Our university robotics laboratory teaches control on moving platforms and needs a small omni-wheel legged robot.
Students will drive it over flat floors, a tilting platform and single steps.

1. It drives in any direction and turns on the spot, at 0.2 m/s or more on a level floor.
2. It keeps its body level on a floor tilted by up to 10 degrees, whichever way the floor tilts.
3. It climbs a single step of up to 80 mm without anyone steadying it.
4. It carries 0.5 kg of instruments on top, also while climbing.
5. It goes from its lowest to its highest stance within 5 s, and does not sink when the power is cut.
6. It is stored on a shelf 450 mm wide, 450 mm deep and 300 mm high. One person lifts it there, so it weighs 6 kg at most.
7. It works for an hour between charges. Our 12.6 V charger has an XT30 plug, and connecting it must take no tools.
8. It uses our Arduino Mega 2560 controller (101.6 × 53.3 mm) with its nine-axis sensor shield. The USB port must be reachable from outside. Our joystick has a six-pin GX12 plug.
9. It senses the floor under each foot, and a step ahead before it touches it.
10. One switch on the outside cuts every drive.
11. It is used indoors, on dry and clean floors.
12. We need ten a year. Cost matters moderately: a middle-priced laboratory tool, not a toy and not an industrial machine.
13. Our own prototype workshop makes it. There is no money for moulds, and one technician assembles it with hand tools.

## Design

**What a leg has to carry**

At the brief's limits the robot weighs 6.5 kg with its instruments, or 64 N. When one of four wheels is off the floor, the centre of mass lies close to the line between two opposite wheels. Those two carry nearly everything, 32 N each. The foot and wheel hang below the leg's drive and weigh about 7.5 N, and the guide costs about 2 N. A leg therefore pushes 32 − 7.5 + 2 = 26.5 N.

A step of 80 mm needs more than 80 mm of travel, so I take 90. A tilt of 10 degrees over the 436 mm between opposite wheels needs 436 × tan 10° = 77 mm, which fits in the same stroke.

**Four sliding legs on the diagonals**

Hinged legs would also climb. With a wheel only 90 mm out from its joint, though, each joint would hold 32 N × 0.09 m = 2.9 N m all the time. A lead screw can hold by friction, without current. Six legs would make balance easy, but a leg with its wheel weighs about 1 kg, and two more would break the 6 kg limit.

The wheels span 475 mm. Set on the body's sides they would fit the 450 mm shelf only with the robot turned by 45 degrees. On the diagonals the same span fits a 397 mm square with the body straight. Each axle points outward along its diagonal. Omni wheels then give motion in every direction from four motors, where steered wheels would need four more.

The legs stand outside the body's cut corners. Foot, leg housing and top plate stack to 102 + 148 + 5 = 255 mm. Legs of this length under the 93 mm body box would stand about 340 mm high and miss the shelf.

**Keeping three wheels down**

With one wheel lifted, the centre of mass must move toward the opposite corner. A separate counterweight of 0.56 kg would raise the leg's push to about 29 N, above the servo's 27 N rating. The battery is already on board, so it becomes the counterweight. A servo swings it 135 degrees each way, which reaches all four diagonals.

The battery and its case weigh 0.56 kg, with the cells centred 69 mm out. On a robot of 5.7 kg with payload, that moves the centre of mass by 0.56 × 69 / 5.7 = 6.8 mm. Uneven masses in the body leave an estimated 6.1 mm inside the triangle. This is the design's thinnest margin.

The swing itself is easy. An acetal glide on the deck carries the battery's weight, about 7 N at a radius of 55 mm. Even with a friction of 0.25 that is 0.1 N m, against the servo's 0.6 N m rated.

**A guide that does not eat the servo's force**

The leg drive is a bought 12 V linear servo with a 90 mm stroke, 27 N rated and 160 N at stall. Its rod cannot also take the wheel's side load. The wheel's outer row of rollers is 69 mm outboard of the rod, so 32 N makes a moment of 2.2 N m.

A printed dovetail 45 mm long would carry that as 49 N at each end. With a friction of 0.3 it would drag by 29 N, more than the whole rating. I use an MGN7 ball rail in two carriages, 22.5 mm apart, with 98 N on each. Both stay on the rail at full stroke. The rod end floats by 1.2 mm along the diagonal and 0.8 mm across it, so the rod only pushes and pulls.

**Wheels and their motors**

The wheel is a bought 100 mm double omni wheel with 18 rollers. Along a diagonal only two wheels drive. On a 10 degree slope they need 64 × sin 10° = 11 N together, or 0.28 N m each. The 32 mm planetary gearmotor gives 0.65 N m rated. At 60 rpm the robot moves at π × 0.1 = 0.31 m/s.

The wheel's load passes between its two rows, 30 and 50 mm from the motor's face. At 10 mm from the face, 32 N is equivalent to 128 N on average and 160 N on the outer row. The gearbox is ordered with two ball bearings rated for at least 160 N there, perhaps at a higher price. A rating of 140 N would cover the average but fall 20 N short of the peak.

The hub is turned from aluminium 6061-T6. The 2 N m peak torque on a 6 mm shaft is about 670 N at the shaft's surface, which a printed bore would not hold for long.

**Printed structure, cut sheet and a little turning**

At ten robots a year and with no moulds, the structure is printed in PLA. Three parts lie so that their layers follow the load: along the slide's bar, round the motor frame, round the swing arm's corner. Deck and top plate are 5 mm thick and sunk between ribs from below. Most threads in the prints are brass inserts or steel nuts.

Sensor brackets are 1.5 mm aluminium sheet, laser cut and bent. Only the hubs and the glide need the lathe.

**Sensing and power**

Four infrared rangers look down beside the feet, with their lenses about 55 mm above the floor. The sensors read from 40 to 300 mm. A fifth leans out of the front window, 35 degrees down. One foot also carries a reflective sensor on a hinged arm.

The battery holds 11.1 V × 6 Ah = 67 Wh. Four wheel motors at 7 W and the electronics take 30 to 40 W, so an hour leaves room for leg moves. A driver board holds a 15 A fuse, the wheel drivers and the leads' sockets. The main switch in the rear wall cuts all drives.

**Leads that follow the motion**

Each foot's leads hang in a loop that takes up the 90 mm stroke, and are tied under the floor. The leg servo's lead stays on the body and passes through the deck. The battery's lead rises on the swing axis, arches through an eye under the top plate and drops to a tie below the deck. Its whole length shares the twist.

**Building and opening it**

The rail is glued and screwed to the slide, and the carriages go on. The foot slides up into its housing, and the carriages are screwed from inside the empty servo pocket. The servo goes in after that. The box takes its boards, then the deck, the legs, the battery and the top plate.

Leads are plugged in through the body's open sides, and two hooked side panels close them with two screws each. The battery's plug stands out of its case between deck and top plate, within reach of a hand. Changing a carriage means taking the servo out, and a worn rail is replaced together with its slide.

**Check against the brief**

1. Any direction, 0.2 m/s: met, 0.31 m/s at rated speed. Turning on the spot: met, as all four wheels drive round the centre.
2. Level at 10 degrees: missed, because the feet's leads touch the floor. The reach is met, about 11 degrees along a diagonal and 14 along a side. The limit is the motor frame's inner corner, 22 mm above the floor. The rising floor lifts the hinged sensor arm, whose tip then drags on its sensor, so it needs a skid, which isn't in the model yet. The feet's leads hang to about 16 mm above a level floor. About 125 mm inward of the downhill wheel the floor rises by 125 × tan 10° = 22 mm and touches them, so they must be tied higher on the motor frame. The tie's height and the loop's length have to be worked out together, so that the loop spans the 90 mm stroke and still clears the floor with the leg in. Their clearance on a slope is then to be tested.
3. Step of 80 mm: the reach is met, 90 mm. Balance is to be tested. The third wheel bears only about 1.6 N, and starts and stops must be ramped at 0.25 m/s². To drive across the triangle's long side, the opposite leg also draws in by 25 mm and the body leans 6.5 degrees. Feet and sensor arm reach inward of the wheels near the floor, so the robot must turn toward a diagonal as it climbs, with the arm's foot leading.
4. Payload of 0.5 kg: met for leg force at 5.2 kg, 22 N of 27 N. At the mass limit 26.5 N isn't shown to pass, because the guide's 2 N is a guess: its drag must be measured, and a stronger servo chosen if the sum passes 27 N. There the gearbox bearings also carry a peak of 160 N, which is all of their least rating, so a higher one must be ordered and tested. The payload must sit centrally, and balance with it while climbing is to be tested. Four M3 inserts in the top plate, on a 60 mm square round its centre, hold it there: 0.5 kg standing 70 mm toward the lifted wheel would take 0.5 × 70 / 5.7 = 6.1 mm, the whole margin.
5. Stance in 5 s: 90 / 28 = 3.2 s at rated speed. Holding without power rests on screw friction, as there is no brake. Both are to be tested under load.
6. Shelf: met, 397 × 397 × 257 mm over the screw heads. Mass: I aim at 4.5 kg, but bought units alone come to 3.5 kg and estimates for the whole run from 5.2 to 5.6 kg. That is within 6 kg, to be weighed.
7. One hour: to be tested. Charging without tools: met, the pack's XT30 plug parts by hand in the 93 mm above the deck.
8. Controller, USB and joystick: met. The 101.6 × 53.3 mm board has its posts, and the rear wall holds USB and six-pin GX12 sockets.
9. Floor and step sensing: fitted, to be tested. At a 10 degree tilt the downhill lenses come to about 44 mm, close to their near limit of 40 mm, so their readings there must be tested. Steps are seen only in front, and with the legs in only about 15 mm ahead of the wheels. Where steps may stand, the controller must drive front first at 0.2 m/s, with the legs 60 mm out. The beam then meets the floor 60 / tan 35° = 86 mm further on, about 100 mm ahead of the wheels, and a stop at 0.25 m/s² takes 80 mm.
10. One switch: met, its 16 A contacts break the 15 A feed of every drive.
11. Dry indoor use: met. Nothing is sealed. PLA softens near 60 °C, though, and how warm the 7 W motors make their frames must be measured.
12. Ten a year: met, with 21 prints each, or about four a week. Cost: not costed, so the bought units must be priced.
13. No moulds, hand tools: met, with keys, spanners, a screwdriver and a hot iron.

Two weak spots remain. The gap between housing and foot can pinch a finger, and so can the one where the foot rises past the edge of the box's floor. The controller senses the force and backs off, but that is no guard, so fingers must stay clear. Whether the laboratory needs covers there is still to be asked. At stall a leg servo would close either gap with 160 N, so its own driver is set to cap the force at 40 N, against the 26.5 N that a leg needs. With the body's weight on that leg a finger then bears 40 + 32 − 7.5 = 64.5 N, under the 75 N that ISO 14120 allows a powered guard, still to be measured. The higher lead ties and the sensor arm's skid hold up the release of the model that follows, which doesn't have them yet. A hard knock against a kerb with a leg fully out bends the rail, at an estimated 770 MPa at a screw hole for a 60 N blow. A stronger rail or a lower speed with the legs out must be worked out before release, then tested.

design.py (build123d, millimetres) builds the pieces and their assembly, and ends with product, the parts list, where each made piece names the folder of its shop programs. Its other words: bodies: what moves as one, the first standing still; joins: how the copies of a body hold; joints: a tree, each at 0 in the pose drawn; after: joints that move first; flexible: thin and springy; stops: copies that meet at the end of a range; rolls: how it runs on the floor; cables: drawn only; order: each copy with the way it comes from, and how far; show: about six seconds of the product at work; along: threaded on before the wire is fixed; in_place: wound, tied or threaded where it sits; carries: the load of its use; yearly: how many are made in a year; spec: the ratings, loads, sizes and flows of such a product; drives: what moves each axis; tools: tool points with their payload. Part 1 of 3:

FILE: design.py
"""Omni-wheel legged mobile robot: a printed body on four telescopic legs, each with a driven
double omni wheel, and a servo that swings the battery over the three wheels that stay down.

It stands with its legs fully in. The wall with the window and the step sensor looks along +x.
A leg's pieces have their origin on the servo rod's axis, at the top of the foot, with x outward.
A wheel's pieces have their axis along z, with z outward.
"""

from math import cos, hypot, radians, sin, sqrt, tan

from build123d import *


# ---------------------------------------------------------------- main sizes
HEIGHT = 255
SPAN = 475
BODY_AF = 200
CORNER_CUT = 40
FOOT_REACH = 70  # from the body's cut corner to the foot's outer face
STROKE = 90
LEG_ANGLES = (45, 135, 225, 315)
ROD_R = 159  # from the centre to each servo rod
HALF = BODY_AF / 2
CORNER_R = round((BODY_AF - CORNER_CUT) / sqrt(2))

# ---------------------------------------------------------------- fits and fixings
PRINT_GAP = 0.3  # a side, where a print slides
PILOT_GAP = 0.15  # a side, on pilots in prints
EDGE = 0.4
LEAD_IN = 0.8
CLEAR = {2: 2.4, 2.5: 2.9, 3: 3.4, 4: 4.5, 5: 5.5}  # ISO 273 medium
PITCH = {2: 0.4, 2.5: 0.45, 3: 0.5, 4: 0.7, 5: 0.8}
CAP_HEAD = {2: (3.8, 1.5), 2.5: (4.5, 2), 3: (5.5, 2.5), 4: (7, 3), 5: (8.5, 4)}  # ISO 4762: head, key
NUT = {3: (5.5, 2.4), 4: (7, 3.2), 5: (8, 4.7)}  # ISO 4032: across flats, height
LOCK_NUT = {3: (5.2, 4), 4: (6.6, 5), 5: (7.5, 6.2)}  # ISO 10511: collar, height
COUNTERSINK_D = 6.72  # ISO 10642 M3
SMALL_COUNTERSINK_D = 4.4  # ISO 15065, for ISO 7046 M2
INSERT_L = 4
INSERT_WALL = 0.5
INSERT_DEPTH = 5.5
PEG_D, PEG_H = 8, 1.5  # conical locating pegs

# ---------------------------------------------------------------- top plate, deck and body box
PLATE_T = 5
DECK_Z = 157
LUG_R = 100
LUG_PCD = 14
CABLE_HOLE_D = 15
CABLE_HOLE_R = 70
CENTRE_HOLE_X = -31
TOP_RECESS, TOP_RIM, TOP_RIB_W, TOP_PAD_D = 3.5, 7, (4, 12), 28  # the underside, sunk between ribs
INSTRUMENT_SPAN = (60, 60)  # the instruments' fixings, on the top plate's diagonal ribs
DECK_RECESS, DECK_RIM, DECK_RIB_W, DECK_ISLAND = 3, 6, (8, 22), (86, 30)
WALL_T = 4
WALL_W = BODY_AF - 2 * CORNER_CUT
BOX_H = 93
PANEL_ANGLES = (90, 270)
WALL_SKIN, WALL_RIM, WALL_FIELD_Z = 2, 4, (8, 82)  # each wall is sunk from inside; the skin suits the switch's catches
FLOOR_T = 3
BOX_Z = DECK_Z - BOX_H
FLOOR_RECESS, FLOOR_FIELDS = 1.5, ((0, -29, 104, 56), (0, 42, 48, 58), (82, 0, 24, 70), (-82, 0, 24, 70), (0, 82, 80, 14), (0, -80, 80, 18))  # x, y, length, width
KERB_L, KERB_W, KERB_H, CLEAT_L = 100, 5, 10, 80  # each side panel hooks over a kerb on the floor
FLOOR_NOTCH = 16  # lets each foot and its leads pass
FLOOR_TIP_R = 1  # the floor's four points behind the side panels
LEDGE_W, LEDGE_D = 44, 3  # the deck rests on it
WALL_SCREW_SPAN = 70
WALL_SCREW_DROP = 4
WALL_NUT_IN = 8
NUT_BOSS_W, NUT_BOSS_L, NUT_BOSS_H = 12, 15, 9.5
WINDOW_W, WINDOW_H = 50, 30
SENSOR_PAD_W, SENSOR_PAD_H, SENSOR_PAD_T = 40, 14, 3
SWITCH_W, SWITCH_H, SWITCH_Z = 19.2, 13, 56  # rocker switch cut-out in the rear wall
SWITCH_TABS, SWITCH_DEPTH = 7, 17
PORT_Y, PORT_Z = 34, 70  # USB and joystick sockets in the rear wall
USB_NOSE, USB_MOUTH = (12, 11), (8.4, 7.8, 9)  # USB type B
USB_FLANGE, USB_HOLES, USB_BODY = (38, 12, 6), 29, (19, 23)
USB_PLUG, USB_GRIP = (16, 12, 23), 0.04  # angled upward; the socket's springs grip its shell
STICK_D, STICK_PITCH, STICK_FLAT, STICK_NUT = 12, 1, 11.2, (15, 2.5)  # GX12 panel socket
STICK_FLANGE, STICK_NOSE, STICK_THREAD, STICK_DEPTH = (15, 1.5), 7, 7, 12
POST_D, POST_H = 8, 6
POST_SEAT_W, POST_STEP = 5.8, 2  # between and under the solder tails of the Arduino Mega's headers
DRIVER_HOLE_D = 5
TIE_SLOT, TIE_R, TIE_SPAN = (4, 2), 64, 52
TIE_W, TIE_T, TIE_HEAD, TIE_ROOM = 2.5, 1, 4.5, 2.4
LEAD_POST_T, LEAD_POST_W, LEAD_POST_END = 4, 6, 3.5  # the battery's lead is tied to a post under the deck
DECK_TIE_X, DECK_TIE_Z = -24.5, 143
ARCH_R, ARCH_Z = 12, 240  # the battery's lead arches over from the shifter's axis
EYE, EYE_WINDOW, EYE_BAR = (4, 15, 17), (9, 13), 3  # holds the arch up and lets it turn; the window passes an XT30 plug

# ---------------------------------------------------------------- leg housing
HOUSING_H = 148
FOOT_Z = HEIGHT - PLATE_T - HOUSING_H
HOUSING_W = 26
HOUSING_IN, HOUSING_OUT = -31, 19
HOUSING_FLOOR = 3
HOUSING_CLEAR = 0.6  # over the foot block, so that the servo's own end comes first
HOUSING_CHAMFER = 1
LUG_X = LUG_R - ROD_R
LUG_Z = DECK_Z - FOOT_Z
LUG_T, TOP_LUG_T = 5, 6
RIB_T, RIB_H = 3, 26
GUSSET_H = 25
UNDERCUT_R = 14
STRAP_Z, STRAP_H, STRAP_OUT, STRAP_T = 98, 10, 8, 2
SLOT_W, SLOT_Z0, SLOT_Z1 = 10, 84, 122
MOUNT_X, MOUNT_Z, MOUNT_PITCH = -8.5, 29, 27.5
MOUNT_SEAT_D, MOUNT_SEAT = 6.2, 1.2
MOUNT_SCREWS = ((1, 0), (-1, 2))  # side and hole of the two screws that are fitted
MOUNT_PAD_D = 8
SIDE_RELIEFS, RELIEF_WALL, RELIEF_TOP = ((-25, -14), (-3, 5)), 2, 134  # the side walls, thinned from inside
LEAD_GROOVE_W, LEAD_GROOVE = 5, 2  # lets a servo's flat lead down beside its case

# ---------------------------------------------------------------- linear servo, 151.5 x 36 x 18
SERVO_L, SERVO_W, SERVO_T = 151.5, 36, 18
SERVO_X = -9  # the case's middle, from the rod
SERVO_BOSS_D, SERVO_BOSS_H = 10, 3.5
SERVO_TAP = 5.5
SERVO_LEAD_Z = 119
ROD_D = 6
ROD_END_D, ROD_END_L, ROD_END_Z = 9, 12, -16
ROD_PIN_Z = -12
ROD_FLOAT = (1.2, 0.8)  # outward and sideways: more than the guide yields, so the rod only pushes and pulls
ROD_NUT_D, ROD_NUT_L, ROD_BUSH_L = 8, 10, 15
SERVO_TOP = ROD_END_Z + SERVO_L - SERVO_BOSS_H
ROD_NUT_Z = HOUSING_FLOOR + ROD_BUSH_L + STROKE

# ---------------------------------------------------------------- slide and foot
FOOT_OUT = CORNER_R + FOOT_REACH - ROD_R
FOOT_L, FOOT_W = 80, 50
FOOT_IN = FOOT_OUT - FOOT_L
BLOCK_H = 20
BAR_W, BAR_H = 15, 135
BAR_X = HOUSING_OUT + PRINT_GAP  # its inner face
GROOVE_W, GROOVE_DEPTH = 9, 5.5
# The bar's rib is an MGN7 ball rail, which runs in two MGN7C carriages inside the housing's mouth
RAIL_W, RAIL_H, RAIL_L, RAIL_PITCH, RAIL_HOLES = 7, 4.8, 153, 15, 10
RAIL_SEAT_D, RAIL_SEAT, RAIL_RACE = 4.2, 2.3, (1.2, 0.5, 3.3)  # race: width, depth, height
RAIL_SCREWS, RAIL_INSERT_L = (4, 7, 9), 3  # the holes that are used
RAIL_BED = 0.15  # a side, for the epoxy round its end in the foot block
CARRIAGE_L, CARRIAGE_W, CARRIAGE_H, CARRIAGE_LIFT = 22.5, 17, 8, 1.5
CARRIAGE_HOLES, CARRIAGE_TAP, CARRIAGE_PLAY = (8, 12), 2.5, 0.05
CARRIAGE_ACCESS_D = 5  # for a driver, through the housing's inner wall
CARRIAGES_Z = [BAR_H - STROKE - k * CARRIAGE_L for k in (1.5, 0.5)]  # both stay on the rail at the full stroke
RAIL_Z = BAR_H - RAIL_L
FOOT_BOLT_X, FOOT_BOLT_SPAN = -6.5, (40, 32)
FOOT_BOLT_SEAT_D, FOOT_BOLT_SEAT = 9.5, 5.6
PIN_SEAT_D, PIN_SEAT, PIN_NUT_SEAT = 7.8, 4.2, 7
FOOT_PEGS_X = (9, -26.5)
BLOCK_POCKETS = [(x, s * y, length, width) for x, y, length, width in ((-43.5, 15.5, 20, 14), (-14, 15.5, 13, 14), (-43.5, 0, 20, 13), (-14, 0, 13, 13))
                 for s in ((1, -1) if y else (1,))]  # x, y, length, width
BLOCK_SKIN = 2.4
FRAME_H = 60
FRAME_TOP, FRAME_FLOOR, FRAME_END = 3, 4, 5
FRAME_LIP = 4
FRAME_WINDOW_W, FRAME_WINDOW_H = 38, 44
FRAME_Z = -BLOCK_H - FRAME_H
FRAME_TOP_WINDOWS = ((-42, 0, 16, 40), (-8.5, -6, 22, 26))  # x, y, length, width
FRAME_SOLE = (-16, 64, 40, 2)  # the floor, sunk from below: x, length, width, depth
FRAME_SCREWS = ((1, -19, 12), (-1, -22, 46))  # two spare screws in the end walls of the sensor arm's foot: end, y, height
NUT_BEAM_W, NUT_BEAM_L, NUT_BEAM_H, NUT_SEAT = 13, 45, 8, 3.5  # hold the foot bolts' nuts

# ---------------------------------------------------------------- planetary gearmotor, 32 mm
GEARBOX_D, GEARBOX_L, GEARBOX_PLATE = 32, 30, 3
MOTOR_D, MOTOR_L = 29, 33
MOTOR_SLEEVE, MOTOR_CAP = (0.4, 2, 20), 3  # flux ring: thickness, start, length
ENCODER_D, ENCODER_L = 28, 10
MOTOR_PCD, MOTOR_TAP = 26, 6.5
MOTOR_PILOT_D, MOTOR_PILOT_L = 16, 2
SHAFT_D, SHAFT_L, SHAFT_FLAT, SHAFT_FLAT_L = 6, 22, 5.5, 15
SHAFT_CLEAR = 0.02
SHAFT_INSIDE = 8
MOTOR_X = FOOT_OUT - FRAME_END
MOTOR_BACK = GEARBOX_L + MOTOR_L

# ---------------------------------------------------------------- bought 100 mm double omni wheel, and its hub
WHEEL_D = 100
ROLLERS = 9
ROLLER_STEP = 360 / ROLLERS
ROLLER_D, ROLLER_L = 19, 18
ROLLER_R = (WHEEL_D - ROLLER_D) / 2
ROLLER_GAP = 0.6
ROW_Z = 10  # each row's plane, from the wheel's middle
ROLLER_BORE, ROLLER_ROOM = 3.1, 19.2
PIN_D, PIN_L, PIN_PLAY = 3, 26, 0.1
SPOKE_R = 47.5
DISC_R = 30
PLATE_RIM_T, PLATE_TIP_T, PLATE_FACE_T = 6.5, 5, 6
SPOKE_RECESS_T, SPOKE_RIM = 4.4, 1.2
WHEEL_PCD, WHEEL_HOLES, WHEEL_HOLE_PHASE = 47.5, 12, 15
WHEEL_SEAT, WHEEL_SEAT_D = 3.5, 7.6
WHEEL_BORE = 30
SPIGOT_H = 2
CORE_GROOVE_R, CORE_WEB = (15.5, 20.3), 3
COVER_TURN = 60  # staggers the inner row, and brings its nut pockets opposite the outer counterbores
WHEEL_X = SPAN / 2 - ROLLER_D / 2 - ROW_Z - ROD_R
AXLE_Z = WHEEL_D / 2 - FOOT_Z
WHEEL_FACE = ROW_Z + PLATE_FACE_T
HUB_D, HUB_L = 26, 17.5
FLANGE_D, FLANGE_T = 57, 3
HUB_PILOT_D, HUB_PILOT_L = WHEEL_BORE - 2 * PILOT_GAP, 3.5
NOSE_D, NOSE_L = 12, 27.5
HUB_BORE_L, HUB_DRILL_D, HUB_DRILL_L = 17, 5.8, 19
NOSE_TAP = 14
SET_SCREW_Z = -11
HUB_CHAMFER = 0.5
HUB_RELIEF_D, HUB_RELIEF_PCD, HUB_RELIEF_Z = 5, 19, -15  # five blind holes lighten the boss
END_WASHER = (5.3, 15, 1.2)  # ISO 7093 M5: bore, outside, thickness
WAVE_WASHER = (5.3, 10, 0.5)  # DIN 137 M5, pressed flat

# ---------------------------------------------------------------- infrared sensors and their brackets
RANGER_L, RANGER_BODY_L, RANGER_W, RANGER_H = 44.5, 29.5, 13, 13.5
RANGER_HOLES, RANGER_EAR_T = 37, 1.5  # Sharp GP2Y0A
RANGER_PLUG = (10, 6, 6)
RANGER_SOCKET = (0, RANGER_W / 2 + RANGER_PLUG[1], RANGER_PLUG[2] / 2)
SHEET_T, BEND_R = 1.5, 1.5
HAT_W, HAT_H, HAT_D, HAT_Y = 24, 17, 13, 34
BRACKET_W = 46
STRIP_L, STRIP_Y0, STRIP_Y1 = 50, 10, 23
STEP_TILT = 35  # the beam meets the floor 105 to 265 from the lens over the whole stroke, and every riser on the way
STEP_WEB, STEP_DROP, STEP_RISE = 32, 19, 14
STEP_SCREW_SPAN, STEP_SCREW_Z = 28, 8
STEP_SENSOR_DROP = 12
STEP_NECK_RISE, STEP_NECK_DROP = 3, 6  # where the narrow web ends on upright and flange
STEP_Z = BOX_Z + FLOOR_T + WINDOW_H - PRINT_GAP
ARM_L, ARM_W, ARM_T = 98, 10, 7
ARM_HEAD = (12, 14)
ARM_PIVOT_X, ARM_TAIL = 10, 7  # from the foot's inner face
ARM_LIFT = 20  # it lies on the frame's floor, and rising ground lifts its tip by up to 42
ARM_LUG, ARM_NUT_SEAT = (10, 6, 8.5), 3
ARM_LUG_Y = ARM_W / 2 + PRINT_GAP + ARM_LUG[1]
ARM_LEG = 0
SPOT_SENSOR = (8, 13, 1.6, 6)  # length, width, board, reflex coupler
SPOT_SOCKET_X = -14

# ---------------------------------------------------------------- mass shifter
RC_L, RC_W, RC_BELOW, RC_ABOVE = 40, 20, 27.5, 10.5  # standard servo case
RC_X = 10  # the case's middle, from the output
RC_LUG_L, RC_LUG_T, RC_HOLES = 54, 2.5, (48, 10)
RC_BOSS_D, RC_BOSS_H = 13, 2
RC_HUMP, RC_RIB_T = (9.5, 10, 1), 1.5  # over the middle gear: x, diameter, height
RC_LEAD_Z, RC_TAP = -23, 7
RC_SPLINE_D, RC_SPLINE_H = 6, 4  # 25 teeth
RC_PILOT_D, RC_PAD_H = 2.3, 9
HORN_D, HORN_T, HORN_HUB_D, HORN_H, HORN_PCD = 20, 4, 9, 6, 14
HORN_Z = DECK_Z + RC_ABOVE + RC_BOSS_H + 0.5
# With a wheel up, the swing puts the centre of mass 6.7 inside the triangle of the other three (6.1 with the payload); starts and stops ramp at 0.25 m/s2.
# To drive across the triangle's long side, the opposite leg also goes in by 25: the body leans 6.5 degrees onto it, which adds 9.
SWING = 135  # reaches all four diagonals
SWING_ARM_Z = HORN_Z + HORN_H
SWING_ARM_T, SWING_ARM_HUB_D = 6, 26
SWING_FLANGE_T, SWING_FLANGE_H = 4, 17
GLIDE_X, GLIDE_D, GLIDE_T, GLIDE_SINK = 55, 12, 5, 1
GLIDE_POST_D, GLIDE_HOLE = 12, 7
GLIDE_SHIM = (3.2, 7, 0.5)  # ISO 7089 M3; one more or less sets the glide on the deck
GLIDE_POST_Z = DECK_Z + GLIDE_T + GLIDE_SHIM[2]
CASE_X0, CASE_X1, CASE_W = 29, 100, 74
CASE_Z, CASE_H = 172, 67  # it swings between the housings' lugs and gussets
CASE_WALL, CASE_CORNER = 1.8, 5
CASE_SCREW_SPAN, CASE_SCREW_Z = 16, 16
LID_T = 2.4
LID_BLOCK, LID_BAR = (8.4, 8, 16), (3.8, 24, 10)
CASE_ROOM = (CASE_X1 - CASE_X0 - CASE_WALL - LID_T, CASE_W - 2 * CASE_WALL, CASE_H - 2 * CASE_WALL)
PACK, PACK_CORNER = (58, 64, 63), 3  # nine 7 x 57 x 62 cells, stacked along y
PACK_BOARD = (4.5, 44, 50)  # balancing and protection board
PACK_PLUG, PACK_PLUG_Z = (21, 10.2, 5.2), 25  # an XT30 pair
PACK_FUSE, PACK_FUSE_Z = (12, 16, 7), 48  # a mini blade fuse in its holder
PAD = (52, 56, 4)  # soft foam on each side lets the stack swell by 5, which is 8%

# ---------------------------------------------------------------- boards
PCB_T = 1.6
PCB_Z = BOX_Z + FLOOR_T + POST_H
MEGA_L, MEGA_W, MEGA_AT = 101.6, 53.3, (-50.8, 15)  # Arduino Mega 2560, from its corner at the power jack
MEGA_HOLES = ((14, 2.5), (15.2, 50.8), (90.2, 50.8), (96.5, 2.5))
MEGA_USB = (-6.3, 38, 16, 10.7)  # mouth, y, length, height
HEADER_W, HEADER_H = 2.5, 8.5
TAIL_L, TAIL_INSET = 1.6, 0.9  # the headers' solder tails, under the board
SHIELD_ROWS = ((26.7, 2.5, 20.3), (49.5, 2.5, 15.3), (17.6, 50.8, 25.4), (44.5, 50.8, 20.3))  # start, y, length
MEGA_ROWS = ((65, 2.5, 27.7), (67.3, 50.8, 20.3))
MEGA_END_HEADER = (95.3, 29.2, 5, 45.7)
MEGA_VIN, MEGA_PWM = (44.5, 2.5), (38, 50.8)  # VIN with GND, and pins 8 to 11, on the shield's stacking headers
SHIELD_L, SHIELD_Z = 68.6, PCB_T + HEADER_H + 2.5
BOARD_L, BOARD_W, BOARD_AT = 126, 76, (0, -29)
BOARD_HOLE_SPAN, BOARD_HOLE_D, BOARD_CORNER = (116, 66), 3.2, 4
QUADRANTS = ((1, 1), (-1, 1), (-1, -1), (1, -1))
# The middle of each socket on the driver board
SOCKETS = {
    **{f"motor {n}": (56 * sx, 8 * sy) for n, (sx, sy) in enumerate(QUADRANTS, 1)},
    **{f"encoder {n}": (55 * sx, 21 * sy) for n, (sx, sy) in enumerate(QUADRANTS, 1)},
    **{f"ranger {n}": (42 * sx, 21 * sy) for n, (sx, sy) in enumerate(QUADRANTS, 1)},
    **{f"leg {n}": (46 * sx, 32 * sy) for n, (sx, sy) in enumerate(QUADRANTS, 1)},
    "battery": (-30, -31), "switch": (12, -31), "shifter": (-28, 19), "step ranger": (30, -31),
    "spot sensor": (29, 20), "joystick": (29, -21), "logic": (14, 31), "analogue": (-23, 31),
}
SOCKET_H, PLUG_RISE, SWITCH_PITCH = 7, 22, 7.2
LOGIC_WAYS = (-14, -2, 10)  # where supply, PWM and the other signals leave the logic socket

# ---------------------------------------------------------------- leads: wire sizes, and points along their ways
SIGNAL_WIRE, RIBBON_WIRE, MOTOR_WIRE, POWER_WIRE, USB_WIRE = 1.5, 1.2, 2, 3, 4
# On a leg's diagonal: distance from the centre and height
SERVO_WAY = ((125.5, 213), (125.5, 198), (121, 177), (108, 166.5), (84, 165), (CABLE_HOLE_R, 153))
LOOP_ON_FOOT = ((98, 47), (82, 18))
LEAD_Z = BOX_Z - TIE_ROOM / 2
LOOP_ON_BODY = ((44, 16), (29, 42), (40, 59))  # leaves slack at the full stroke
FLOOR_WAY = ((60, LEAD_Z), (90, LEAD_Z), (95.3, 65), (97.5, 70.3), (94, 100), (78, 116))
ARM_WAY = ((0, 42), (25, 36), (76, 36))
ARM_TURN = ((90, 43),)
ARM_LOOP = ((76, 51), (20, 46), (11, 53), (20, 60), (43, 61))
MOTOR_LANE, ENCODER_LANE, RANGER_LANE = 12, -12, 21  # beside the diagonal
RANGER_WAY = ((140, 60, 58), (112, 46, 52))  # distance, beside, height
# In the body: x, y, z
BATTERY_WAY = ((0, 0, 214), (0, 0, ARCH_Z - ARCH_R), (-ARCH_R, 0, ARCH_Z), (-2 * ARCH_R, 0, ARCH_Z - ARCH_R), (CENTRE_HOLE_X, 0, 180),
               (DECK_TIE_X, 0, DECK_TIE_Z + 3), (DECK_TIE_X, 0, DECK_TIE_Z - 7), (-29, -30, 116))
USB_WAY = ((-64, 53, 110), (-56, 43, 128))
STICK_WAY = ((-55, -38, 137), (0, -45, 134))
SWITCH_WAY = ((-50, -22, 126), (-8, -52, 124))
ROTARY_WAY = (-19, -4, 125)
STEP_WAY = ((131, -4, 97), (122, -24, 118), (108, -62, 124), (90, -68, 124), (62, -64, 124))


# ================================================================ helpers
def polar(r, angle):
    return r * cos(radians(angle)), r * sin(radians(angle))


def hexagon(across_flats, rotation=0):
    return RegularPolygon(across_flats / 2, 6, major_radius=False, rotation=rotation)


def slab(x0, x1, y0, y1, z0, z1, mode=Mode.ADD):
    """A block between two corners, in the part that is being built."""
    with Locations((x0, y0, z0)):
        Box(x1 - x0, y1 - y0, z1 - z0, align=Align.MIN, mode=mode)


def boss(d, z0, z1, mode=Mode.ADD):
    """A round boss or bore along z, at each of the current locations."""
    with Locations((0, 0, (z0 + z1) / 2)):
        Cylinder(d / 2, abs(z1 - z0), mode=mode)


def peg(gap=0, mode=Mode.ADD):
    """A conical locating peg that stands on the current locations, or with a gap its seat."""
    Cone(PEG_D / 2 + gap, PEG_D / 2 - PEG_H, PEG_H + gap, align=(Align.CENTER, Align.CENTER, Align.MIN), mode=mode)


def insert_hole(d, depth=INSERT_DEPTH):
    Hole(d / 2 + INSERT_WALL, depth)


def facing(origin, way, x_dir=None):
    """A place whose z points along way: a screw's head, a nut or a hole's mouth looks that way."""
    return Location(Plane(origin=origin, x_dir=x_dir, z_dir=way))


def octagon(inset=0):
    half, side = HALF - inset, HALF - CORNER_CUT - inset * tan(radians(45 / 2))
    return [(half, -side), (half, side), (side, half), (-side, half), (-half, side), (-half, -side), (-side, -half), (side, -half)]


def lead_post(z0, z1):
    """Hangs from z0 beside the battery's lead at the current location; a knob at its end keeps the tie at z1 on."""
    x0, x1, side = POWER_WIRE / 2, POWER_WIRE / 2 + LEAD_POST_T, LEAD_POST_W / 2
    slab(x0, x1, -side, side, z1 - LEAD_POST_END, z0)
    slab(x0, x1, -side - PRINT_GAP, side + PRINT_GAP, z1 - LEAD_POST_END, z1 - TIE_W / 2 - PRINT_GAP)


def wall_field():
    """The sunk field inside the wall at +x, with a sloping top."""
    (z0, z1), depth = WALL_FIELD_Z, WALL_T - WALL_SKIN
    with BuildPart() as field:
        with BuildSketch(Plane.XZ):
            Polygon((HALF, z0), (HALF + depth, z0), (HALF + depth, z1 - depth), (HALF, z1), align=None)
        extrude(amount=WALL_W / 2 - WALL_RIM, both=True)
    return field.part


def roller_section(gap, length, bore=0):
    """Half a roller along x; its crown is an arc of the wheel's rim."""
    crown = WHEEL_D / 2 + gap
    end = sqrt(crown**2 - (length / 2) ** 2) - ROLLER_R
    with BuildSketch() as section:
        with BuildLine():
            Polyline((-length / 2, end), (-length / 2, bore / 2), (length / 2, bore / 2), (length / 2, end))
            ThreePointArc((length / 2, end), (0, crown - ROLLER_R), (-length / 2, end))
        make_face()
    return section.sketch


def roller_places(z, phase):
    """The middle of each roller of one row, with z along its pin."""
    return [Rot(0, 0, phase + k * ROLLER_STEP) * Pos(ROLLER_R, 0, z) * Rot(90, 0, 0) for k in range(ROLLERS)]


def roller_room(pin=True):
    """What a roller and its pin take out of the wheel's plates, along z."""
    with BuildPart() as room:
        revolve(Plane.ZX * roller_section(ROLLER_GAP, ROLLER_ROOM), Axis.Z)
        if pin:
            Cylinder(PIN_D / 2 + PIN_PLAY / 2, PIN_L + 2 * PRINT_GAP)
    return room.part


def wheel_holes(first=0, every=1):
    return [polar(WHEEL_PCD / 2, WHEEL_HOLE_PHASE + k * 360 / WHEEL_HOLES) for k in range(first, WHEEL_HOLES, every)]


def grid(x, y, span):
    return [(x + sx * span[0] / 2, y + sy * span[1] / 2) for sx, sy in QUADRANTS]


LUG_HOLES = [(LUG_X + x, y) for x, y in (polar(LUG_PCD / 2, a) for a in (90, 270, 0, 180))]
PLATE_HOLES = [(Rot(0, 0, a) * Pos(ROD_R + x, y)).position for a in LEG_ANGLES for x, y in LUG_HOLES]
FOOT_BOLTS = grid(FOOT_BOLT_X, 0, FOOT_BOLT_SPAN)
HAT = Pos(FOOT_BOLT_X, 0, -BLOCK_H)
STEP_TIP = Pos(HALF - SENSOR_PAD_T, 0) * Rot(0, STEP_TILT, 0) * Pos(STEP_WEB, 0)
MOTOR_HOLES = [polar(MOTOR_PCD / 2, a) for a in (45, 135, 225, 315)]
HORN_HOLES = [polar(HORN_PCD / 2, a) for a in (0, 90, 180, 270)]
RC_SCREWS = grid(RC_X, 0, RC_HOLES)
HUB_RELIEFS = [polar(HUB_RELIEF_PCD / 2, a) for a in (-120, -60, 0, 60, 120)]
RAIL_HOLES_Z = [RAIL_Z + RAIL_L / 2 + (k - (RAIL_HOLES - 1) / 2) * RAIL_PITCH for k in range(RAIL_HOLES)]
BOARD_HOLES = grid(0, 0, BOARD_HOLE_SPAN)
INSTRUMENT_HOLES = grid(0, 0, INSTRUMENT_SPAN)
BOARD_POSTS = grid(*BOARD_AT, BOARD_HOLE_SPAN)
MEGA_POSTS = [(MEGA_AT[0] + x, MEGA_AT[1] + y) for x, y in MEGA_HOLES]
WALL_SCREWS = [Rot(0, 0, a) * Pos(0, s * WALL_SCREW_SPAN / 2) for a in (0, 90, 180, 270) for s in (1, -1)]
OUT, IN, UP, DOWN, LEFT, RIGHT = (1, 0, 0), (-1, 0, 0), (0, 0, 1), (0, 0, -1), (0, 1, 0), (0, -1, 0)
USB_PORT, STICK_PORT = [facing((-HALF - WALL_T, y, PORT_Z), IN, LEFT) for y in (PORT_Y, -PORT_Y)]
MEGA_MOUTH = facing((*MEGA_USB[:2], PCB_T + MEGA_USB[3] / 2), IN, RIGHT)
USB_SCREWS = [Pos(s * USB_HOLES / 2, 0) for s in (1, -1)]
CASE_SCREWS = [facing((CASE_X0, s * CASE_SCREW_SPAN / 2, CASE_SCREW_Z), IN) for s in (1, -1)]
LID_HOLES = [facing((CASE_X0 + LID_T + LID_BLOCK[0] / 2, s * CASE_W / 2, CASE_H / 2), (0, s, 0)) for s in (1, -1)]
RAIL_INSERTS = [facing((BAR_X, 0, RAIL_HOLES_Z[k]), IN) for k in RAIL_SCREWS]
# Each carriage takes four screws from the servo's pocket
CARRIAGE_SCREWS = [facing((SERVO_X + SERVO_W / 2 + PRINT_GAP, y, z), IN) for middle in CARRIAGES_Z for z, y in grid(middle, 0, CARRIAGE_HOLES)]
FRAME_HOLES = [facing((FOOT_OUT if end > 0 else FOOT_IN, y, FRAME_Z + z), (end, 0, 0)) for end, y, z in FRAME_SCREWS]
ARM_PIVOT = facing((ARM_PIVOT_X, 0, ARM_T / 2), LEFT, OUT)


# ================================================================ body
def make_top_plate():
    """Origin in the middle of its underside."""
    with BuildPart() as plate:
        with BuildSketch():
            Polygon(*octagon(), align=None)
        extrude(amount=PLATE_T)
        chamfer(plate.edges().filter_by(Plane.XY), EDGE)
        # The underside is sunk between ribs, with a pad for each leg
        with BuildSketch():
            Polygon(*octagon(TOP_RIM), align=None)
            for a in (0, 45, 90, 135):
                Rectangle(2 * BODY_AF, TOP_RIB_W[a in LEG_ANGLES], a, mode=Mode.SUBTRACT)
            with PolarLocations(LUG_R, len(LEG_ANGLES), LEG_ANGLES[0]):
                Circle(TOP_PAD_D / 2, mode=Mode.SUBTRACT)
        extrude(amount=TOP_RECESS, mode=Mode.SUBTRACT)
        # An eye for the battery's lead
        eye_t, eye_w, eye_drop = EYE
        with Locations((-ARCH_R, 0)):
            slab(-eye_t / 2, eye_t / 2, -eye_w / 2, eye_w / 2, -eye_drop, TOP_RECESS)
            with Locations((0, 0, EYE_BAR - eye_drop + EYE_WINDOW[1] / 2)):
                Box(eye_t, *EYE_WINDOW, mode=Mode.SUBTRACT)
        chamfer(plate.edges(Select.LAST).filter_by(Plane.YZ), LEAD_IN)
        with Locations(*PLATE_HOLES):
            Hole(CLEAR[3] / 2)
        # Inserts round the centre hold the instruments
        with Locations(*[(x, y, PLATE_T) for x, y in INSTRUMENT_HOLES]):
            insert_hole(3)
    return plate.part


def make_deck():
    """Origin in the middle of its top face, on the mass shifter's axis."""
    nut_af, nut_h = NUT[3]
    with BuildPart() as deck:
        with BuildSketch():
            Polygon(*octagon(), align=None)
        extrude(amount=-PLATE_T)
        chamfer(deck.edges().filter_by(Plane.XY), EDGE)
        # The underside is sunk between ribs that run to the legs
        with BuildSketch(Plane.XY.offset(-PLATE_T)):
            Polygon(*octagon(DECK_RIM), align=None)
            Rectangle(*DECK_ISLAND, mode=Mode.SUBTRACT)
            for a in (0, 45, 90, 135):
                Rectangle(2 * BODY_AF, DECK_RIB_W[a in LEG_ANGLES], a, mode=Mode.SUBTRACT)
        extrude(amount=DECK_RECESS, mode=Mode.SUBTRACT)
        # Bosses under the edge, with a slot for each wall screw's nut
        with Locations(*WALL_SCREWS):
            slab(HALF - NUT_BOSS_L, HALF, -NUT_BOSS_W / 2, NUT_BOSS_W / 2, -NUT_BOSS_H, DECK_RECESS - PLATE_T)
        chamfer(deck.edges().group_by(Axis.Z)[0], LEAD_IN)
        with Locations(*WALL_SCREWS):
            slot = nut_af + 2 * PILOT_GAP
            slab(HALF - WALL_NUT_IN - nut_h - PRINT_GAP, HALF - WALL_NUT_IN, -slot / 2, slot / 2, -WALL_SCREW_DROP - slot / sqrt(3), 0, Mode.SUBTRACT)
            with Locations(facing((HALF, 0, -WALL_SCREW_DROP), OUT)):
                Hole(CLEAR[3] / 2, NUT_BOSS_L)
        # Standard servo: cut-out, and pads for its four screws
        slab(RC_X - RC_LUG_L / 2 - 2, RC_X + RC_LUG_L / 2 + 2, -RC_W / 2 + 1, RC_W / 2 - 1, -RC_PAD_H, -PLATE_T)
        with Locations((RC_X, 0)):
            Box(RC_L + 2 * PRINT_GAP, RC_W + 2 * PRINT_GAP, 3 * RC_PAD_H, mode=Mode.SUBTRACT)
        chamfer(deck.edges(Select.LAST).group_by(Axis.Z)[-1], EDGE)
        slab(RC_X - RC_L / 2 - LEAD_GROOVE, RC_X, -LEAD_GROOVE_W / 2, LEAD_GROOVE_W / 2, -RC_PAD_H, 0, Mode.SUBTRACT)
        with Locations(*RC_SCREWS):
            Hole(RC_PILOT_D / 2)
        # Cable holes
        with Locations((CENTRE_HOLE_X, 0), *[polar(CABLE_HOLE_R, a) for a in LEG_ANGLES]):
            CounterSinkHole(CABLE_HOLE_D / 2, CABLE_HOLE_D / 2 + EDGE, counter_sink_angle=90)
        with Locations((DECK_TIE_X, 0)):
            lead_post(-PLATE_T, DECK_TIE_Z - DECK_Z)
        # Inserts and a peg seat for each leg
        with Locations(*PLATE_HOLES):
            insert_hole(3, 2 * PLATE_T)
        with Locations(*[facing(polar(LUG_R, a), DOWN) for a in LEG_ANGLES]):
            peg(PILOT_GAP, Mode.SUBTRACT)
    return deck.part


def make_body_box():
    """Floor, front wall and rear wall; the corners stay open, and two panels close the sides. Origin in the middle of its underside."""
    side = WALL_W / 2
    quarter = [(HALF, -side), (HALF, side), (HALF - FLOOR_NOTCH, side - FLOOR_NOTCH), (side - FLOOR_NOTCH, HALF - FLOOR_NOTCH)]
    ledge_z = BOX_H - PLATE_T
    window_z = FLOOR_T + WINDOW_H
    with BuildPart() as box:
        with BuildSketch() as floor:
            Polygon(*[(Rot(0, 0, a) * Pos(p)).position for a in (0, 90, 180, 270) for p in quarter], align=None)
            fillet(floor.vertices().group_by(lambda v: abs(v.Y))[-1], FLOOR_TIP_R)
        extrude(amount=FLOOR_T)
        for x, y, length, width in FLOOR_FIELDS:
            with Locations((x, y, FLOOR_T)):
                Box(length, width, 2 * FLOOR_RECESS, mode=Mode.SUBTRACT)
        with PolarLocations(0, 2):
            slab(HALF, HALF + WALL_T, -side, side, 0, BOX_H)
            add(wall_field(), mode=Mode.SUBTRACT)
        # A kerb with a sloping back along each open side
        for a in PANEL_ANGLES:
            with BuildSketch(Plane.XZ.rotated((0, 0, a))):
                Polygon((HALF, FLOOR_T), (HALF, KERB_H), (HALF - 1, KERB_H), (HALF - KERB_W, KERB_H + 1 - KERB_W), (HALF - KERB_W, FLOOR_T), align=None)
            extrude(amount=KERB_L / 2, both=True)
        # A ledge on each wall carries the deck
        for a in (0, 180):
            with BuildSketch(Plane.XZ.rotated((0, 0, a))):
                Polygon((HALF, ledge_z), (HALF - LEDGE_D, ledge_z), (HALF - LEDGE_D, ledge_z - 1), (HALF, ledge_z - 1 - LEDGE_D), align=None)
            extrude(amount=LEDGE_W / 2, both=True)
        with Locations(*[p * facing((HALF + WALL_T, 0, BOX_H - WALL_SCREW_DROP), OUT) for p in WALL_SCREWS[0:2] + WALL_SCREWS[4:6]]):
            Hole(CLEAR[3] / 2, WALL_T)
        # Front window, and the pad above it for the step sensor's bracket
        slab(HALF, HALF + WALL_T, -WINDOW_W / 2 - WALL_RIM, WINDOW_W / 2 + WALL_RIM, 0, window_z + SENSOR_PAD_H)
        slab(HALF, HALF + WALL_T, -WINDOW_W / 2, WINDOW_W / 2, FLOOR_T, window_z, Mode.SUBTRACT)
        slab(HALF - SENSOR_PAD_T, HALF, -SENSOR_PAD_W / 2, SENSOR_PAD_W / 2, window_z + BEND_R, window_z + SENSOR_PAD_H)
        with Locations(*[facing((HALF - SENSOR_PAD_T, s * STEP_SCREW_SPAN / 2, STEP_Z - BOX_Z + STEP_SCREW_Z), IN) for s in (1, -1)]):
            insert_hole(3)
        # Rear wall: two holes through which a driver reaches the bracket's screws, the main switch, and the USB and joystick sockets
        with Locations(*[facing((-HALF - WALL_T, s * STEP_SCREW_SPAN / 2, STEP_Z - BOX_Z + STEP_SCREW_Z), IN) for s in (1, -1)]):
            Hole(DRIVER_HOLE_D / 2, WALL_T)
        slab(-HALF - WALL_T, -HALF, -SWITCH_W / 2, SWITCH_W / 2, SWITCH_Z - SWITCH_H / 2, SWITCH_Z + SWITCH_H / 2, Mode.SUBTRACT)
        with BuildSketch(USB_PORT):
            Rectangle(USB_NOSE[0] + 2 * PRINT_GAP, USB_NOSE[1] + 2 * PRINT_GAP)
            with Locations(*USB_SCREWS):
                Circle(CLEAR[3] / 2)
        with BuildSketch(STICK_PORT):
            Circle(STICK_D / 2 + PILOT_GAP)
            Rectangle(2 * STICK_D, STICK_FLAT + 2 * PILOT_GAP, mode=Mode.INTERSECT)
        extrude(amount=-WALL_T, mode=Mode.SUBTRACT)
        # Slots for a tie round each foot's leads
        with PolarLocations(TIE_R, len(LEG_ANGLES), LEG_ANGLES[0]):
            with GridLocations(0, TIE_SPAN, 1, 2):
                Box(*TIE_SLOT, 2 * FLOOR_T, mode=Mode.SUBTRACT)
        # Posts for the driver board and the controller
        for posts, thread in ((BOARD_POSTS, 3), (MEGA_POSTS, 2.5)):
            with Locations(*posts):
                boss(POST_D, FLOOR_T, FLOOR_T + POST_H)
                with Locations((0, 0, FLOOR_T + POST_H)):
                    insert_hole(thread)
        # The two posts in line with the controller's headers step down under their solder tails
        with Locations(*[(x, y, FLOOR_T + POST_H) for x, y in MEGA_POSTS[1:3]]):
            with GridLocations(POST_SEAT_W + POST_D, 0, 2, 1):
                Box(POST_D, POST_D, 2 * POST_STEP, mode=Mode.SUBTRACT)
    return box.part


def make_side_panel():
    """Hooks over the floor's kerb and hangs by two screws; with it off, a hand reaches every socket and the fuse. Origin as the box's, the panel at +x."""
    root = KERB_H + 1 + PRINT_GAP
    with BuildPart() as panel:
        slab(HALF, HALF + WALL_T, -WALL_W / 2, WALL_W / 2, 0, BOX_H)
        add(wall_field(), mode=Mode.SUBTRACT)
        with BuildSketch(Plane.XZ):
            Polygon((HALF + WALL_SKIN, 0), (HALF + WALL_SKIN, root + WALL_SKIN), (HALF - KERB_W, root + WALL_SKIN), (HALF - KERB_W, root - KERB_W), (HALF, root), (HALF, 0), align=None)
        extrude(amount=CLEAT_L / 2, both=True)
        with Locations(*[p * facing((HALF + WALL_T, 0, BOX_H - WALL_SCREW_DROP), OUT) for p in WALL_SCREWS[:2]]):
            Hole(CLEAR[3] / 2, WALL_T)
    return panel.part


def make_step_bracket():
    """A Z of sheet that slopes down through the front window. Origin on the robot's axis, level with the top of the web's root."""
    back = HALF - SENSOR_PAD_T
    tip = lambda x, z: (lambda p: (p.X, p.Z))((STEP_TIP * Pos(x, 0, z)).position)
    heel = (back - SHEET_T, -SHEET_T * tan(radians((90 - STEP_TILT) / 2)))
    with BuildPart() as bracket:
        with BuildSketch(Plane.XZ) as section:
            Polygon((back, STEP_RISE), (back - SHEET_T, STEP_RISE), heel, tip(-SHEET_T, -SHEET_T), tip(-SHEET_T, -STEP_DROP), tip(0, -STEP_DROP), tip(0, 0), (back, 0), align=None)
            bend(section, inner=[(back, 0), tip(-SHEET_T, -SHEET_T)], outer=[heel, tip(0, 0)])
        extrude(amount=BRACKET_W / 2, both=True)
        # The web is as narrow as the feet's brackets
        with BuildSketch(Plane.XZ.offset(HAT_W / 2), Plane.XZ.offset(-BRACKET_W / 2)):
            Polygon((heel[0], STEP_NECK_RISE), (heel[0], -STEP_NECK_DROP), tip(-2 * SHEET_T, -STEP_NECK_DROP), tip(SHEET_T, -STEP_NECK_DROP), tip(SHEET_T, SHEET_T),
                    (back, STEP_NECK_RISE), align=None)
        extrude(amount=(BRACKET_W - HAT_W) / 2, dir=RIGHT, mode=Mode.SUBTRACT)
        with Locations(*[facing((back, s * STEP_SCREW_SPAN / 2, STEP_SCREW_Z), OUT) for s in (1, -1)],
                       *[STEP_TIP * facing((0, s * RANGER_HOLES / 2, -STEP_SENSOR_DROP), OUT) for s in (1, -1)]):
            Hole(CLEAR[3] / 2, SHEET_T)
    return bracket.part


def bend(section, inner, outer):
    """Rounds the corners of a sheet's section to the bend radius."""
    for corners, radius in ((inner, BEND_R), (outer, BEND_R + SHEET_T)):
        fillet([v for v in section.vertices() if any(hypot(v.X - x, v.Y - y) < 0.01 for x, y in corners)], radius)


# ================================================================ leg
def make_leg_housing():
    side = HOUSING_W / 2
    with BuildPart() as housing:
        slab(HOUSING_IN, HOUSING_OUT, -side, side, HOUSING_CLEAR, HOUSING_H)
        chamfer(housing.edges().filter_by(Axis.Z).group_by(Axis.X)[-1], HOUSING_CHAMFER)
        # Round-ended lugs for the deck and the top plate
        for z, thickness in ((LUG_Z, LUG_T), (HOUSING_H - TOP_LUG_T, TOP_LUG_T)):
            with BuildSketch(Plane.XY.offset(z)):
                with BuildLine():
                    Polyline((LUG_X, side), (HOUSING_IN, side), (HOUSING_IN, -side), (LUG_X, -side))
                    ThreePointArc((LUG_X, -side), (LUG_X - side, 0), (LUG_X, side))
                make_face()
            extrude(amount=thickness)
        # Gusset under the top lug, radius under the deck lug
        with BuildSketch(Plane.XZ):
            Polygon((LUG_X, HOUSING_H - TOP_LUG_T), (HOUSING_IN, HOUSING_H - GUSSET_H), (HOUSING_IN, HOUSING_H - TOP_LUG_T), align=None)
            with Locations((HOUSING_IN, LUG_Z)):
                Rectangle(UNDERCUT_R, UNDERCUT_R, align=Align.MAX)
            with Locations((HOUSING_IN - UNDERCUT_R, LUG_Z - UNDERCUT_R)):
                Circle(UNDERCUT_R, mode=Mode.SUBTRACT)
        extrude(amount=side, both=True)
        # Two ribs on the deck lug; the servo's lead runs down between them
        with BuildSketch(Plane.XZ.offset(side), Plane.XZ.offset(RIB_T - side)):
            Polygon((LUG_X, LUG_Z + LUG_T), (HOUSING_IN, LUG_Z + LUG_T), (HOUSING_IN, LUG_Z + RIB_H), align=None)
        extrude(amount=-RIB_T)
        # Servo pocket, rod hole, cable slot and cable strap
        with BuildSketch(Plane.XY.offset(HOUSING_FLOOR)):
            with Locations((SERVO_X, 0)):
                Rectangle(SERVO_W + 2 * PRINT_GAP, SERVO_T + 2 * PRINT_GAP)
        extrude(amount=HOUSING_H, mode=Mode.SUBTRACT)
        chamfer(housing.faces().sort_by(Axis.Z)[-1].inner_wires()[0].edges(), LEAD_IN)
        boss(ROD_END_D + 2 * PRINT_GAP, 0, HOUSING_FLOOR, Mode.SUBTRACT)
        slab(HOUSING_IN, SERVO_X, -SLOT_W / 2, SLOT_W / 2, SLOT_Z0, SLOT_Z1, Mode.SUBTRACT)
        slab(SERVO_X - SERVO_W / 2 - LEAD_GROOVE, SERVO_X, -LEAD_GROOVE_W / 2, LEAD_GROOVE_W / 2, SLOT_Z1, HOUSING_H, Mode.SUBTRACT)
        slab(HOUSING_IN - STRAP_OUT, HOUSING_IN, -side, side, STRAP_Z, STRAP_Z + STRAP_H)
        slab(HOUSING_IN - STRAP_OUT + STRAP_T, HOUSING_IN, RIB_T - side, side - RIB_T, STRAP_Z, STRAP_Z + STRAP_H, Mode.SUBTRACT)
        for x0, x1 in SIDE_RELIEFS:
            for s in (1, -1):
                slab(x0, x1, *sorted((s * SERVO_T / 2, s * (side - RELIEF_WALL))), HOUSING_FLOOR, RELIEF_TOP, Mode.SUBTRACT)
                slab(x0, x1, *sorted((s * (SERVO_T / 2 + PRINT_GAP), s * (side - RELIEF_WALL))), 0, HOUSING_FLOOR, Mode.SUBTRACT)
        # Groove for the rail, and behind its lower end the carriages' pocket, with their screw holes
        slab(HOUSING_OUT - GROOVE_DEPTH, HOUSING_OUT, -GROOVE_W / 2, GROOVE_W / 2, 0, BAR_H + LEAD_IN, Mode.SUBTRACT)
        slab(BAR_X - CARRIAGE_H, BAR_X - CARRIAGE_LIFT + PILOT_GAP, -CARRIAGE_W / 2 - PILOT_GAP, CARRIAGE_W / 2 + PILOT_GAP, 0, BAR_H - STROKE, Mode.SUBTRACT)
        chamfer(housing.edges(Select.LAST).group_by(Axis.Z)[0].filter_by(Axis.X), EDGE)
        with Locations(*CARRIAGE_SCREWS):
            CounterSinkHole(CLEAR[2] / 2, SMALL_COUNTERSINK_D / 2, CARRIAGE_H / 2, 90)
            boss(CARRIAGE_ACCESS_D, SERVO_W, HOUSING_OUT - HOUSING_IN, Mode.SUBTRACT)
        # Three cross holes in each side; each fitted screw draws the servo against a pad
        with Locations(*[facing((MOUNT_X, s * (SERVO_T / 2 + PRINT_GAP), MOUNT_Z + k * MOUNT_PITCH), (0, -s, 0)) for s, k in MOUNT_SCREWS]):
            Cone(MOUNT_PAD_D / 2 + LEAD_IN, MOUNT_PAD_D / 2, PRINT_GAP, align=(Align.CENTER, Align.CENTER, Align.MIN))
        with Locations(*[facing((MOUNT_X, s * side, MOUNT_Z + k * MOUNT_PITCH), (0, s, 0)) for s in (1, -1) for k in range(3)]):
            CounterBoreHole(CLEAR[3] / 2, MOUNT_SEAT_D / 2, MOUNT_SEAT, side)
        with Locations(*LUG_HOLES):
            boss(CLEAR[3], LUG_Z, LUG_Z + LUG_T, Mode.SUBTRACT)
            with Locations((0, 0, HOUSING_H)):
                insert_hole(3, GUSSET_H)
        with Locations(facing((LUG_X, 0, LUG_Z), DOWN)):
            peg()
    return housing.part

def make_slide():
    """The foot block with its slide bar."""
    side = FOOT_W / 2
    with BuildPart() as slide:
        slab(BAR_X, FOOT_OUT, -BAR_W / 2, BAR_W / 2, 0, BAR_H)
        slab(FOOT_IN, FOOT_OUT, -side, side, -BLOCK_H, 0)
        # The rail: a socket for its end, room for the lower carriage's wiper, and inserts along the bar
        slab(BAR_X - RAIL_H - RAIL_BED, BAR_X, -RAIL_W / 2 - RAIL_BED, RAIL_W / 2 + RAIL_BED, RAIL_Z, 0, Mode.SUBTRACT)
        with BuildSketch(Plane.XZ):
            with Locations((BAR_X, 0)):
                Polygon((0, 0), (-CARRIAGE_H - 2 * HOUSING_CLEAR, 0), (-CARRIAGE_H, -HOUSING_CLEAR), (0, -HOUSING_CLEAR), align=None)
        extrude(amount=CARRIAGE_W / 2 + PRINT_GAP, both=True, mode=Mode.SUBTRACT)
        with Locations(*RAIL_INSERTS):
            insert_hole(2, RAIL_INSERT_L + INSERT_WALL)
        # The rod end floats in its socket, and its cross screw in slots
        socket, slip = ROD_END_D / 2 + ROD_FLOAT[1], ROD_FLOAT[0]
        with BuildSketch():
            SlotOverall(ROD_END_D + 2 * slip, 2 * socket)
            with Locations((ROD_FLOAT[1] - slip, 0)):
                Polygon(polar(socket, 135), (-socket * sqrt(2), 0), polar(socket, 225), align=None)  # a gable over the lying hole
        extrude(amount=ROD_END_Z - PRINT_GAP, dir=UP, mode=Mode.SUBTRACT)
        for d, depth in ((CLEAR[4], FOOT_W), (PIN_SEAT_D, PIN_SEAT)):
            with BuildSketch(facing((0, -side, ROD_PIN_Z), RIGHT, OUT)):
                SlotCenterToCenter(2 * slip, d)
            extrude(amount=-depth, mode=Mode.SUBTRACT)
        with BuildSketch(facing((0, side, ROD_PIN_Z), LEFT, OUT)):
            flat = NUT[4][0] / 2 + PILOT_GAP
            run = slip + flat * tan(radians(30))
            Polygon((run + flat, 0), (run, flat), (-run, flat), (-run - flat, 0), (-run, -flat), (run, -flat), align=None)
        extrude(amount=-PIN_NUT_SEAT, mode=Mode.SUBTRACT)
        with BuildSketch(Plane.XY.offset(-BLOCK_SKIN)):
            for x, y, length, width in BLOCK_POCKETS:
                with Locations((x - length / 2, y)):
                    Polygon((0, 0), (width / 2, -width / 2), (length, -width / 2), (length, width / 2), (width / 2, width / 2), align=None)
        extrude(amount=-BLOCK_H, mode=Mode.SUBTRACT)
        # Bolts and peg seats for the motor frame
        with Locations(*FOOT_BOLTS):
            boss(CLEAR[5], -BLOCK_H, 0, Mode.SUBTRACT)
            boss(FOOT_BOLT_SEAT_D, -FOOT_BOLT_SEAT, 0, Mode.SUBTRACT)
        with Locations(*[(x, 0, -BLOCK_H) for x in FOOT_PEGS_X]):
            peg(PILOT_GAP, Mode.SUBTRACT)
    return slide.part


def make_motor_frame():
    side = FOOT_W / 2
    floor = FRAME_Z + FRAME_FLOOR
    with BuildPart() as frame:
        slab(FOOT_IN, FOOT_OUT, -side, side, FRAME_Z, -BLOCK_H)
        slab(FOOT_OUT, FOOT_OUT + FRAME_LIP, -side, side, FRAME_Z, floor)
        slab(FOOT_IN + FRAME_END, MOTOR_X, -side, side, floor, -BLOCK_H - FRAME_TOP, Mode.SUBTRACT)
        slab(FOOT_IN, FOOT_IN + FRAME_END, -FRAME_WINDOW_W / 2, FRAME_WINDOW_W / 2, floor, floor + FRAME_WINDOW_H, Mode.SUBTRACT)
        # Face of the 32 mm gearmotor: pilot and four countersunk screws
        with Locations(facing((MOTOR_X, 0, AXLE_Z), IN)):
            CounterSinkHole(MOTOR_PILOT_D / 2 + PILOT_GAP, MOTOR_PILOT_D / 2 + PILOT_GAP + EDGE, FRAME_END, 90)
        with Locations(*[facing((FOOT_OUT, y, AXLE_Z + z), OUT) for y, z in MOTOR_HOLES]):
            CounterSinkHole(CLEAR[3] / 2, COUNTERSINK_D / 2, FRAME_END, 90)
        # Two beams under the top, with a pocket for each foot bolt's nut
        with Locations((FOOT_BOLT_X, 0, -BLOCK_H - NUT_BEAM_H / 2)):
            with GridLocations(FOOT_BOLT_SPAN[0], 0, 2, 1):
                Box(NUT_BEAM_W, NUT_BEAM_L, NUT_BEAM_H)
        with BuildSketch(Plane.XY.offset(-BLOCK_H - NUT_SEAT)):
            with Locations(*FOOT_BOLTS):
                hexagon(NUT[5][0] + 2 * PILOT_GAP, 30)
        extrude(amount=-NUT_BEAM_H, mode=Mode.SUBTRACT)
        with Locations(*FOOT_BOLTS):
            boss(CLEAR[5], -BLOCK_H - NUT_SEAT, -BLOCK_H, Mode.SUBTRACT)
        # The ranger bracket's strip lies in the top, under the foot block
        with Locations(HAT):
            slab(-STRIP_L / 2 - PRINT_GAP, STRIP_L / 2 + PRINT_GAP, STRIP_Y0 - PRINT_GAP, STRIP_Y1 + PRINT_GAP, -SHEET_T, 0, Mode.SUBTRACT)
            slab(-HAT_W / 2, HAT_W / 2, STRIP_Y1, side, -SHEET_T, 0, Mode.SUBTRACT)
        with Locations(*[(x, 0, -BLOCK_H) for x in FOOT_PEGS_X]):
            peg()
        # Windows in the top, and the sunk sole
        for x, y, length, width in FRAME_TOP_WINDOWS:
            with Locations((x, y, -BLOCK_H)):
                Box(length, width, 2 * FRAME_TOP, mode=Mode.SUBTRACT)
        with Locations((FRAME_SOLE[0], 0, FRAME_Z)):
            Box(*FRAME_SOLE[1:3], 2 * FRAME_SOLE[3], mode=Mode.SUBTRACT)
        with Locations(*FRAME_HOLES):
            Hole(RC_PILOT_D / 2, FRAME_END)
        # Any foot can take the sensor arm, between two lugs
        with Locations((FOOT_IN + ARM_PIVOT_X, 0, floor + ARM_LUG[2] / 2)):
            with GridLocations(0, 2 * ARM_LUG_Y - ARM_LUG[1], 1, 2):
                Box(*ARM_LUG)
        with Locations(Pos(FOOT_IN, 0, floor) * ARM_PIVOT):
            boss(CLEAR[3], -ARM_LUG_Y, ARM_LUG_Y, Mode.SUBTRACT)
        with BuildSketch(Pos(FOOT_IN, ARM_LUG_Y, floor) * ARM_PIVOT):
            hexagon(NUT[3][0] + 2 * PILOT_GAP)
        extrude(amount=-ARM_NUT_SEAT, mode=Mode.SUBTRACT)
    return frame.part


def make_ranger_bracket():
    """A hat of sheet beside the foot, on a strip that two of the foot's bolts clamp. Origin on the strip's top."""
    top, foot = HAT_W / 2, BRACKET_W / 2
    half = [(top, 0), (top, SHEET_T - HAT_H), (foot, SHEET_T - HAT_H), (foot, -HAT_H), (top - SHEET_T, -HAT_H), (top - SHEET_T, -SHEET_T)]
    both = lambda points: [(s * x, z) for s in (1, -1) for x, z in points]
    web = top - SHEET_T - BEND_R
    with BuildPart() as bracket:
        with BuildSketch(Plane.XZ.offset(-HAT_Y)) as section:
            Polygon(*half, *[(-x, z) for x, z in reversed(half)], align=None)
            bend(section, inner=both([half[1], half[5]]), outer=both([half[0], half[4]]))
        extrude(amount=HAT_D / 2, both=True)
        slab(-web, web, STRIP_Y1, HAT_Y, -SHEET_T, 0)
        slab(-STRIP_L / 2, STRIP_L / 2, STRIP_Y0, STRIP_Y1, -SHEET_T, 0)
        with Locations(*[(s * FOOT_BOLT_SPAN[0] / 2, FOOT_BOLT_SPAN[1] / 2) for s in (1, -1)]):
            Hole(CLEAR[5] / 2)
        with Locations(*[(s * RANGER_HOLES / 2, HAT_Y) for s in (1, -1)]):
            Hole(CLEAR[3] / 2)
    return bracket.part


def make_sensor_arm():
    """Origin on its underside, at the foot's inner face."""
    head_l, head_w = ARM_HEAD
    heel, run = polar(ARM_T / 2, ARM_LIFT - 90), polar(2 * ARM_TAIL, ARM_LIFT)
    with BuildPart() as arm:
        with BuildSketch() as plan:
            with Locations((ARM_PIVOT_X + ARM_TAIL, 0)):
                Rectangle(ARM_L + ARM_PIVOT_X + ARM_TAIL, ARM_W, align=(Align.MAX, Align.CENTER))
            with Locations((-ARM_L, 0)):
                Rectangle(head_l, head_w)
            fillet(plan.vertices().filter_by(lambda v: v.X < 0), LEAD_IN)
        extrude(amount=ARM_T)
        # The heel is round about the pivot, and runs on in a tail that meets the frame's floor at the top of the lift
        with BuildSketch(Plane.XZ):
            with Locations((ARM_PIVOT_X, ARM_T / 2)):
                Polygon((0, 0), (0, -ARM_T), (2 * ARM_TAIL, -ARM_T), (heel[0] + run[0], heel[1] + run[1]), heel, align=None)
                Circle(ARM_T / 2, mode=Mode.SUBTRACT)
        extrude(amount=ARM_W, both=True, mode=Mode.SUBTRACT)
        with Locations(ARM_PIVOT):
            Hole(CLEAR[3] / 2)
        with Locations((-ARM_L, 0)):
            Hole(CLEAR[3] / 2)
    return arm.part
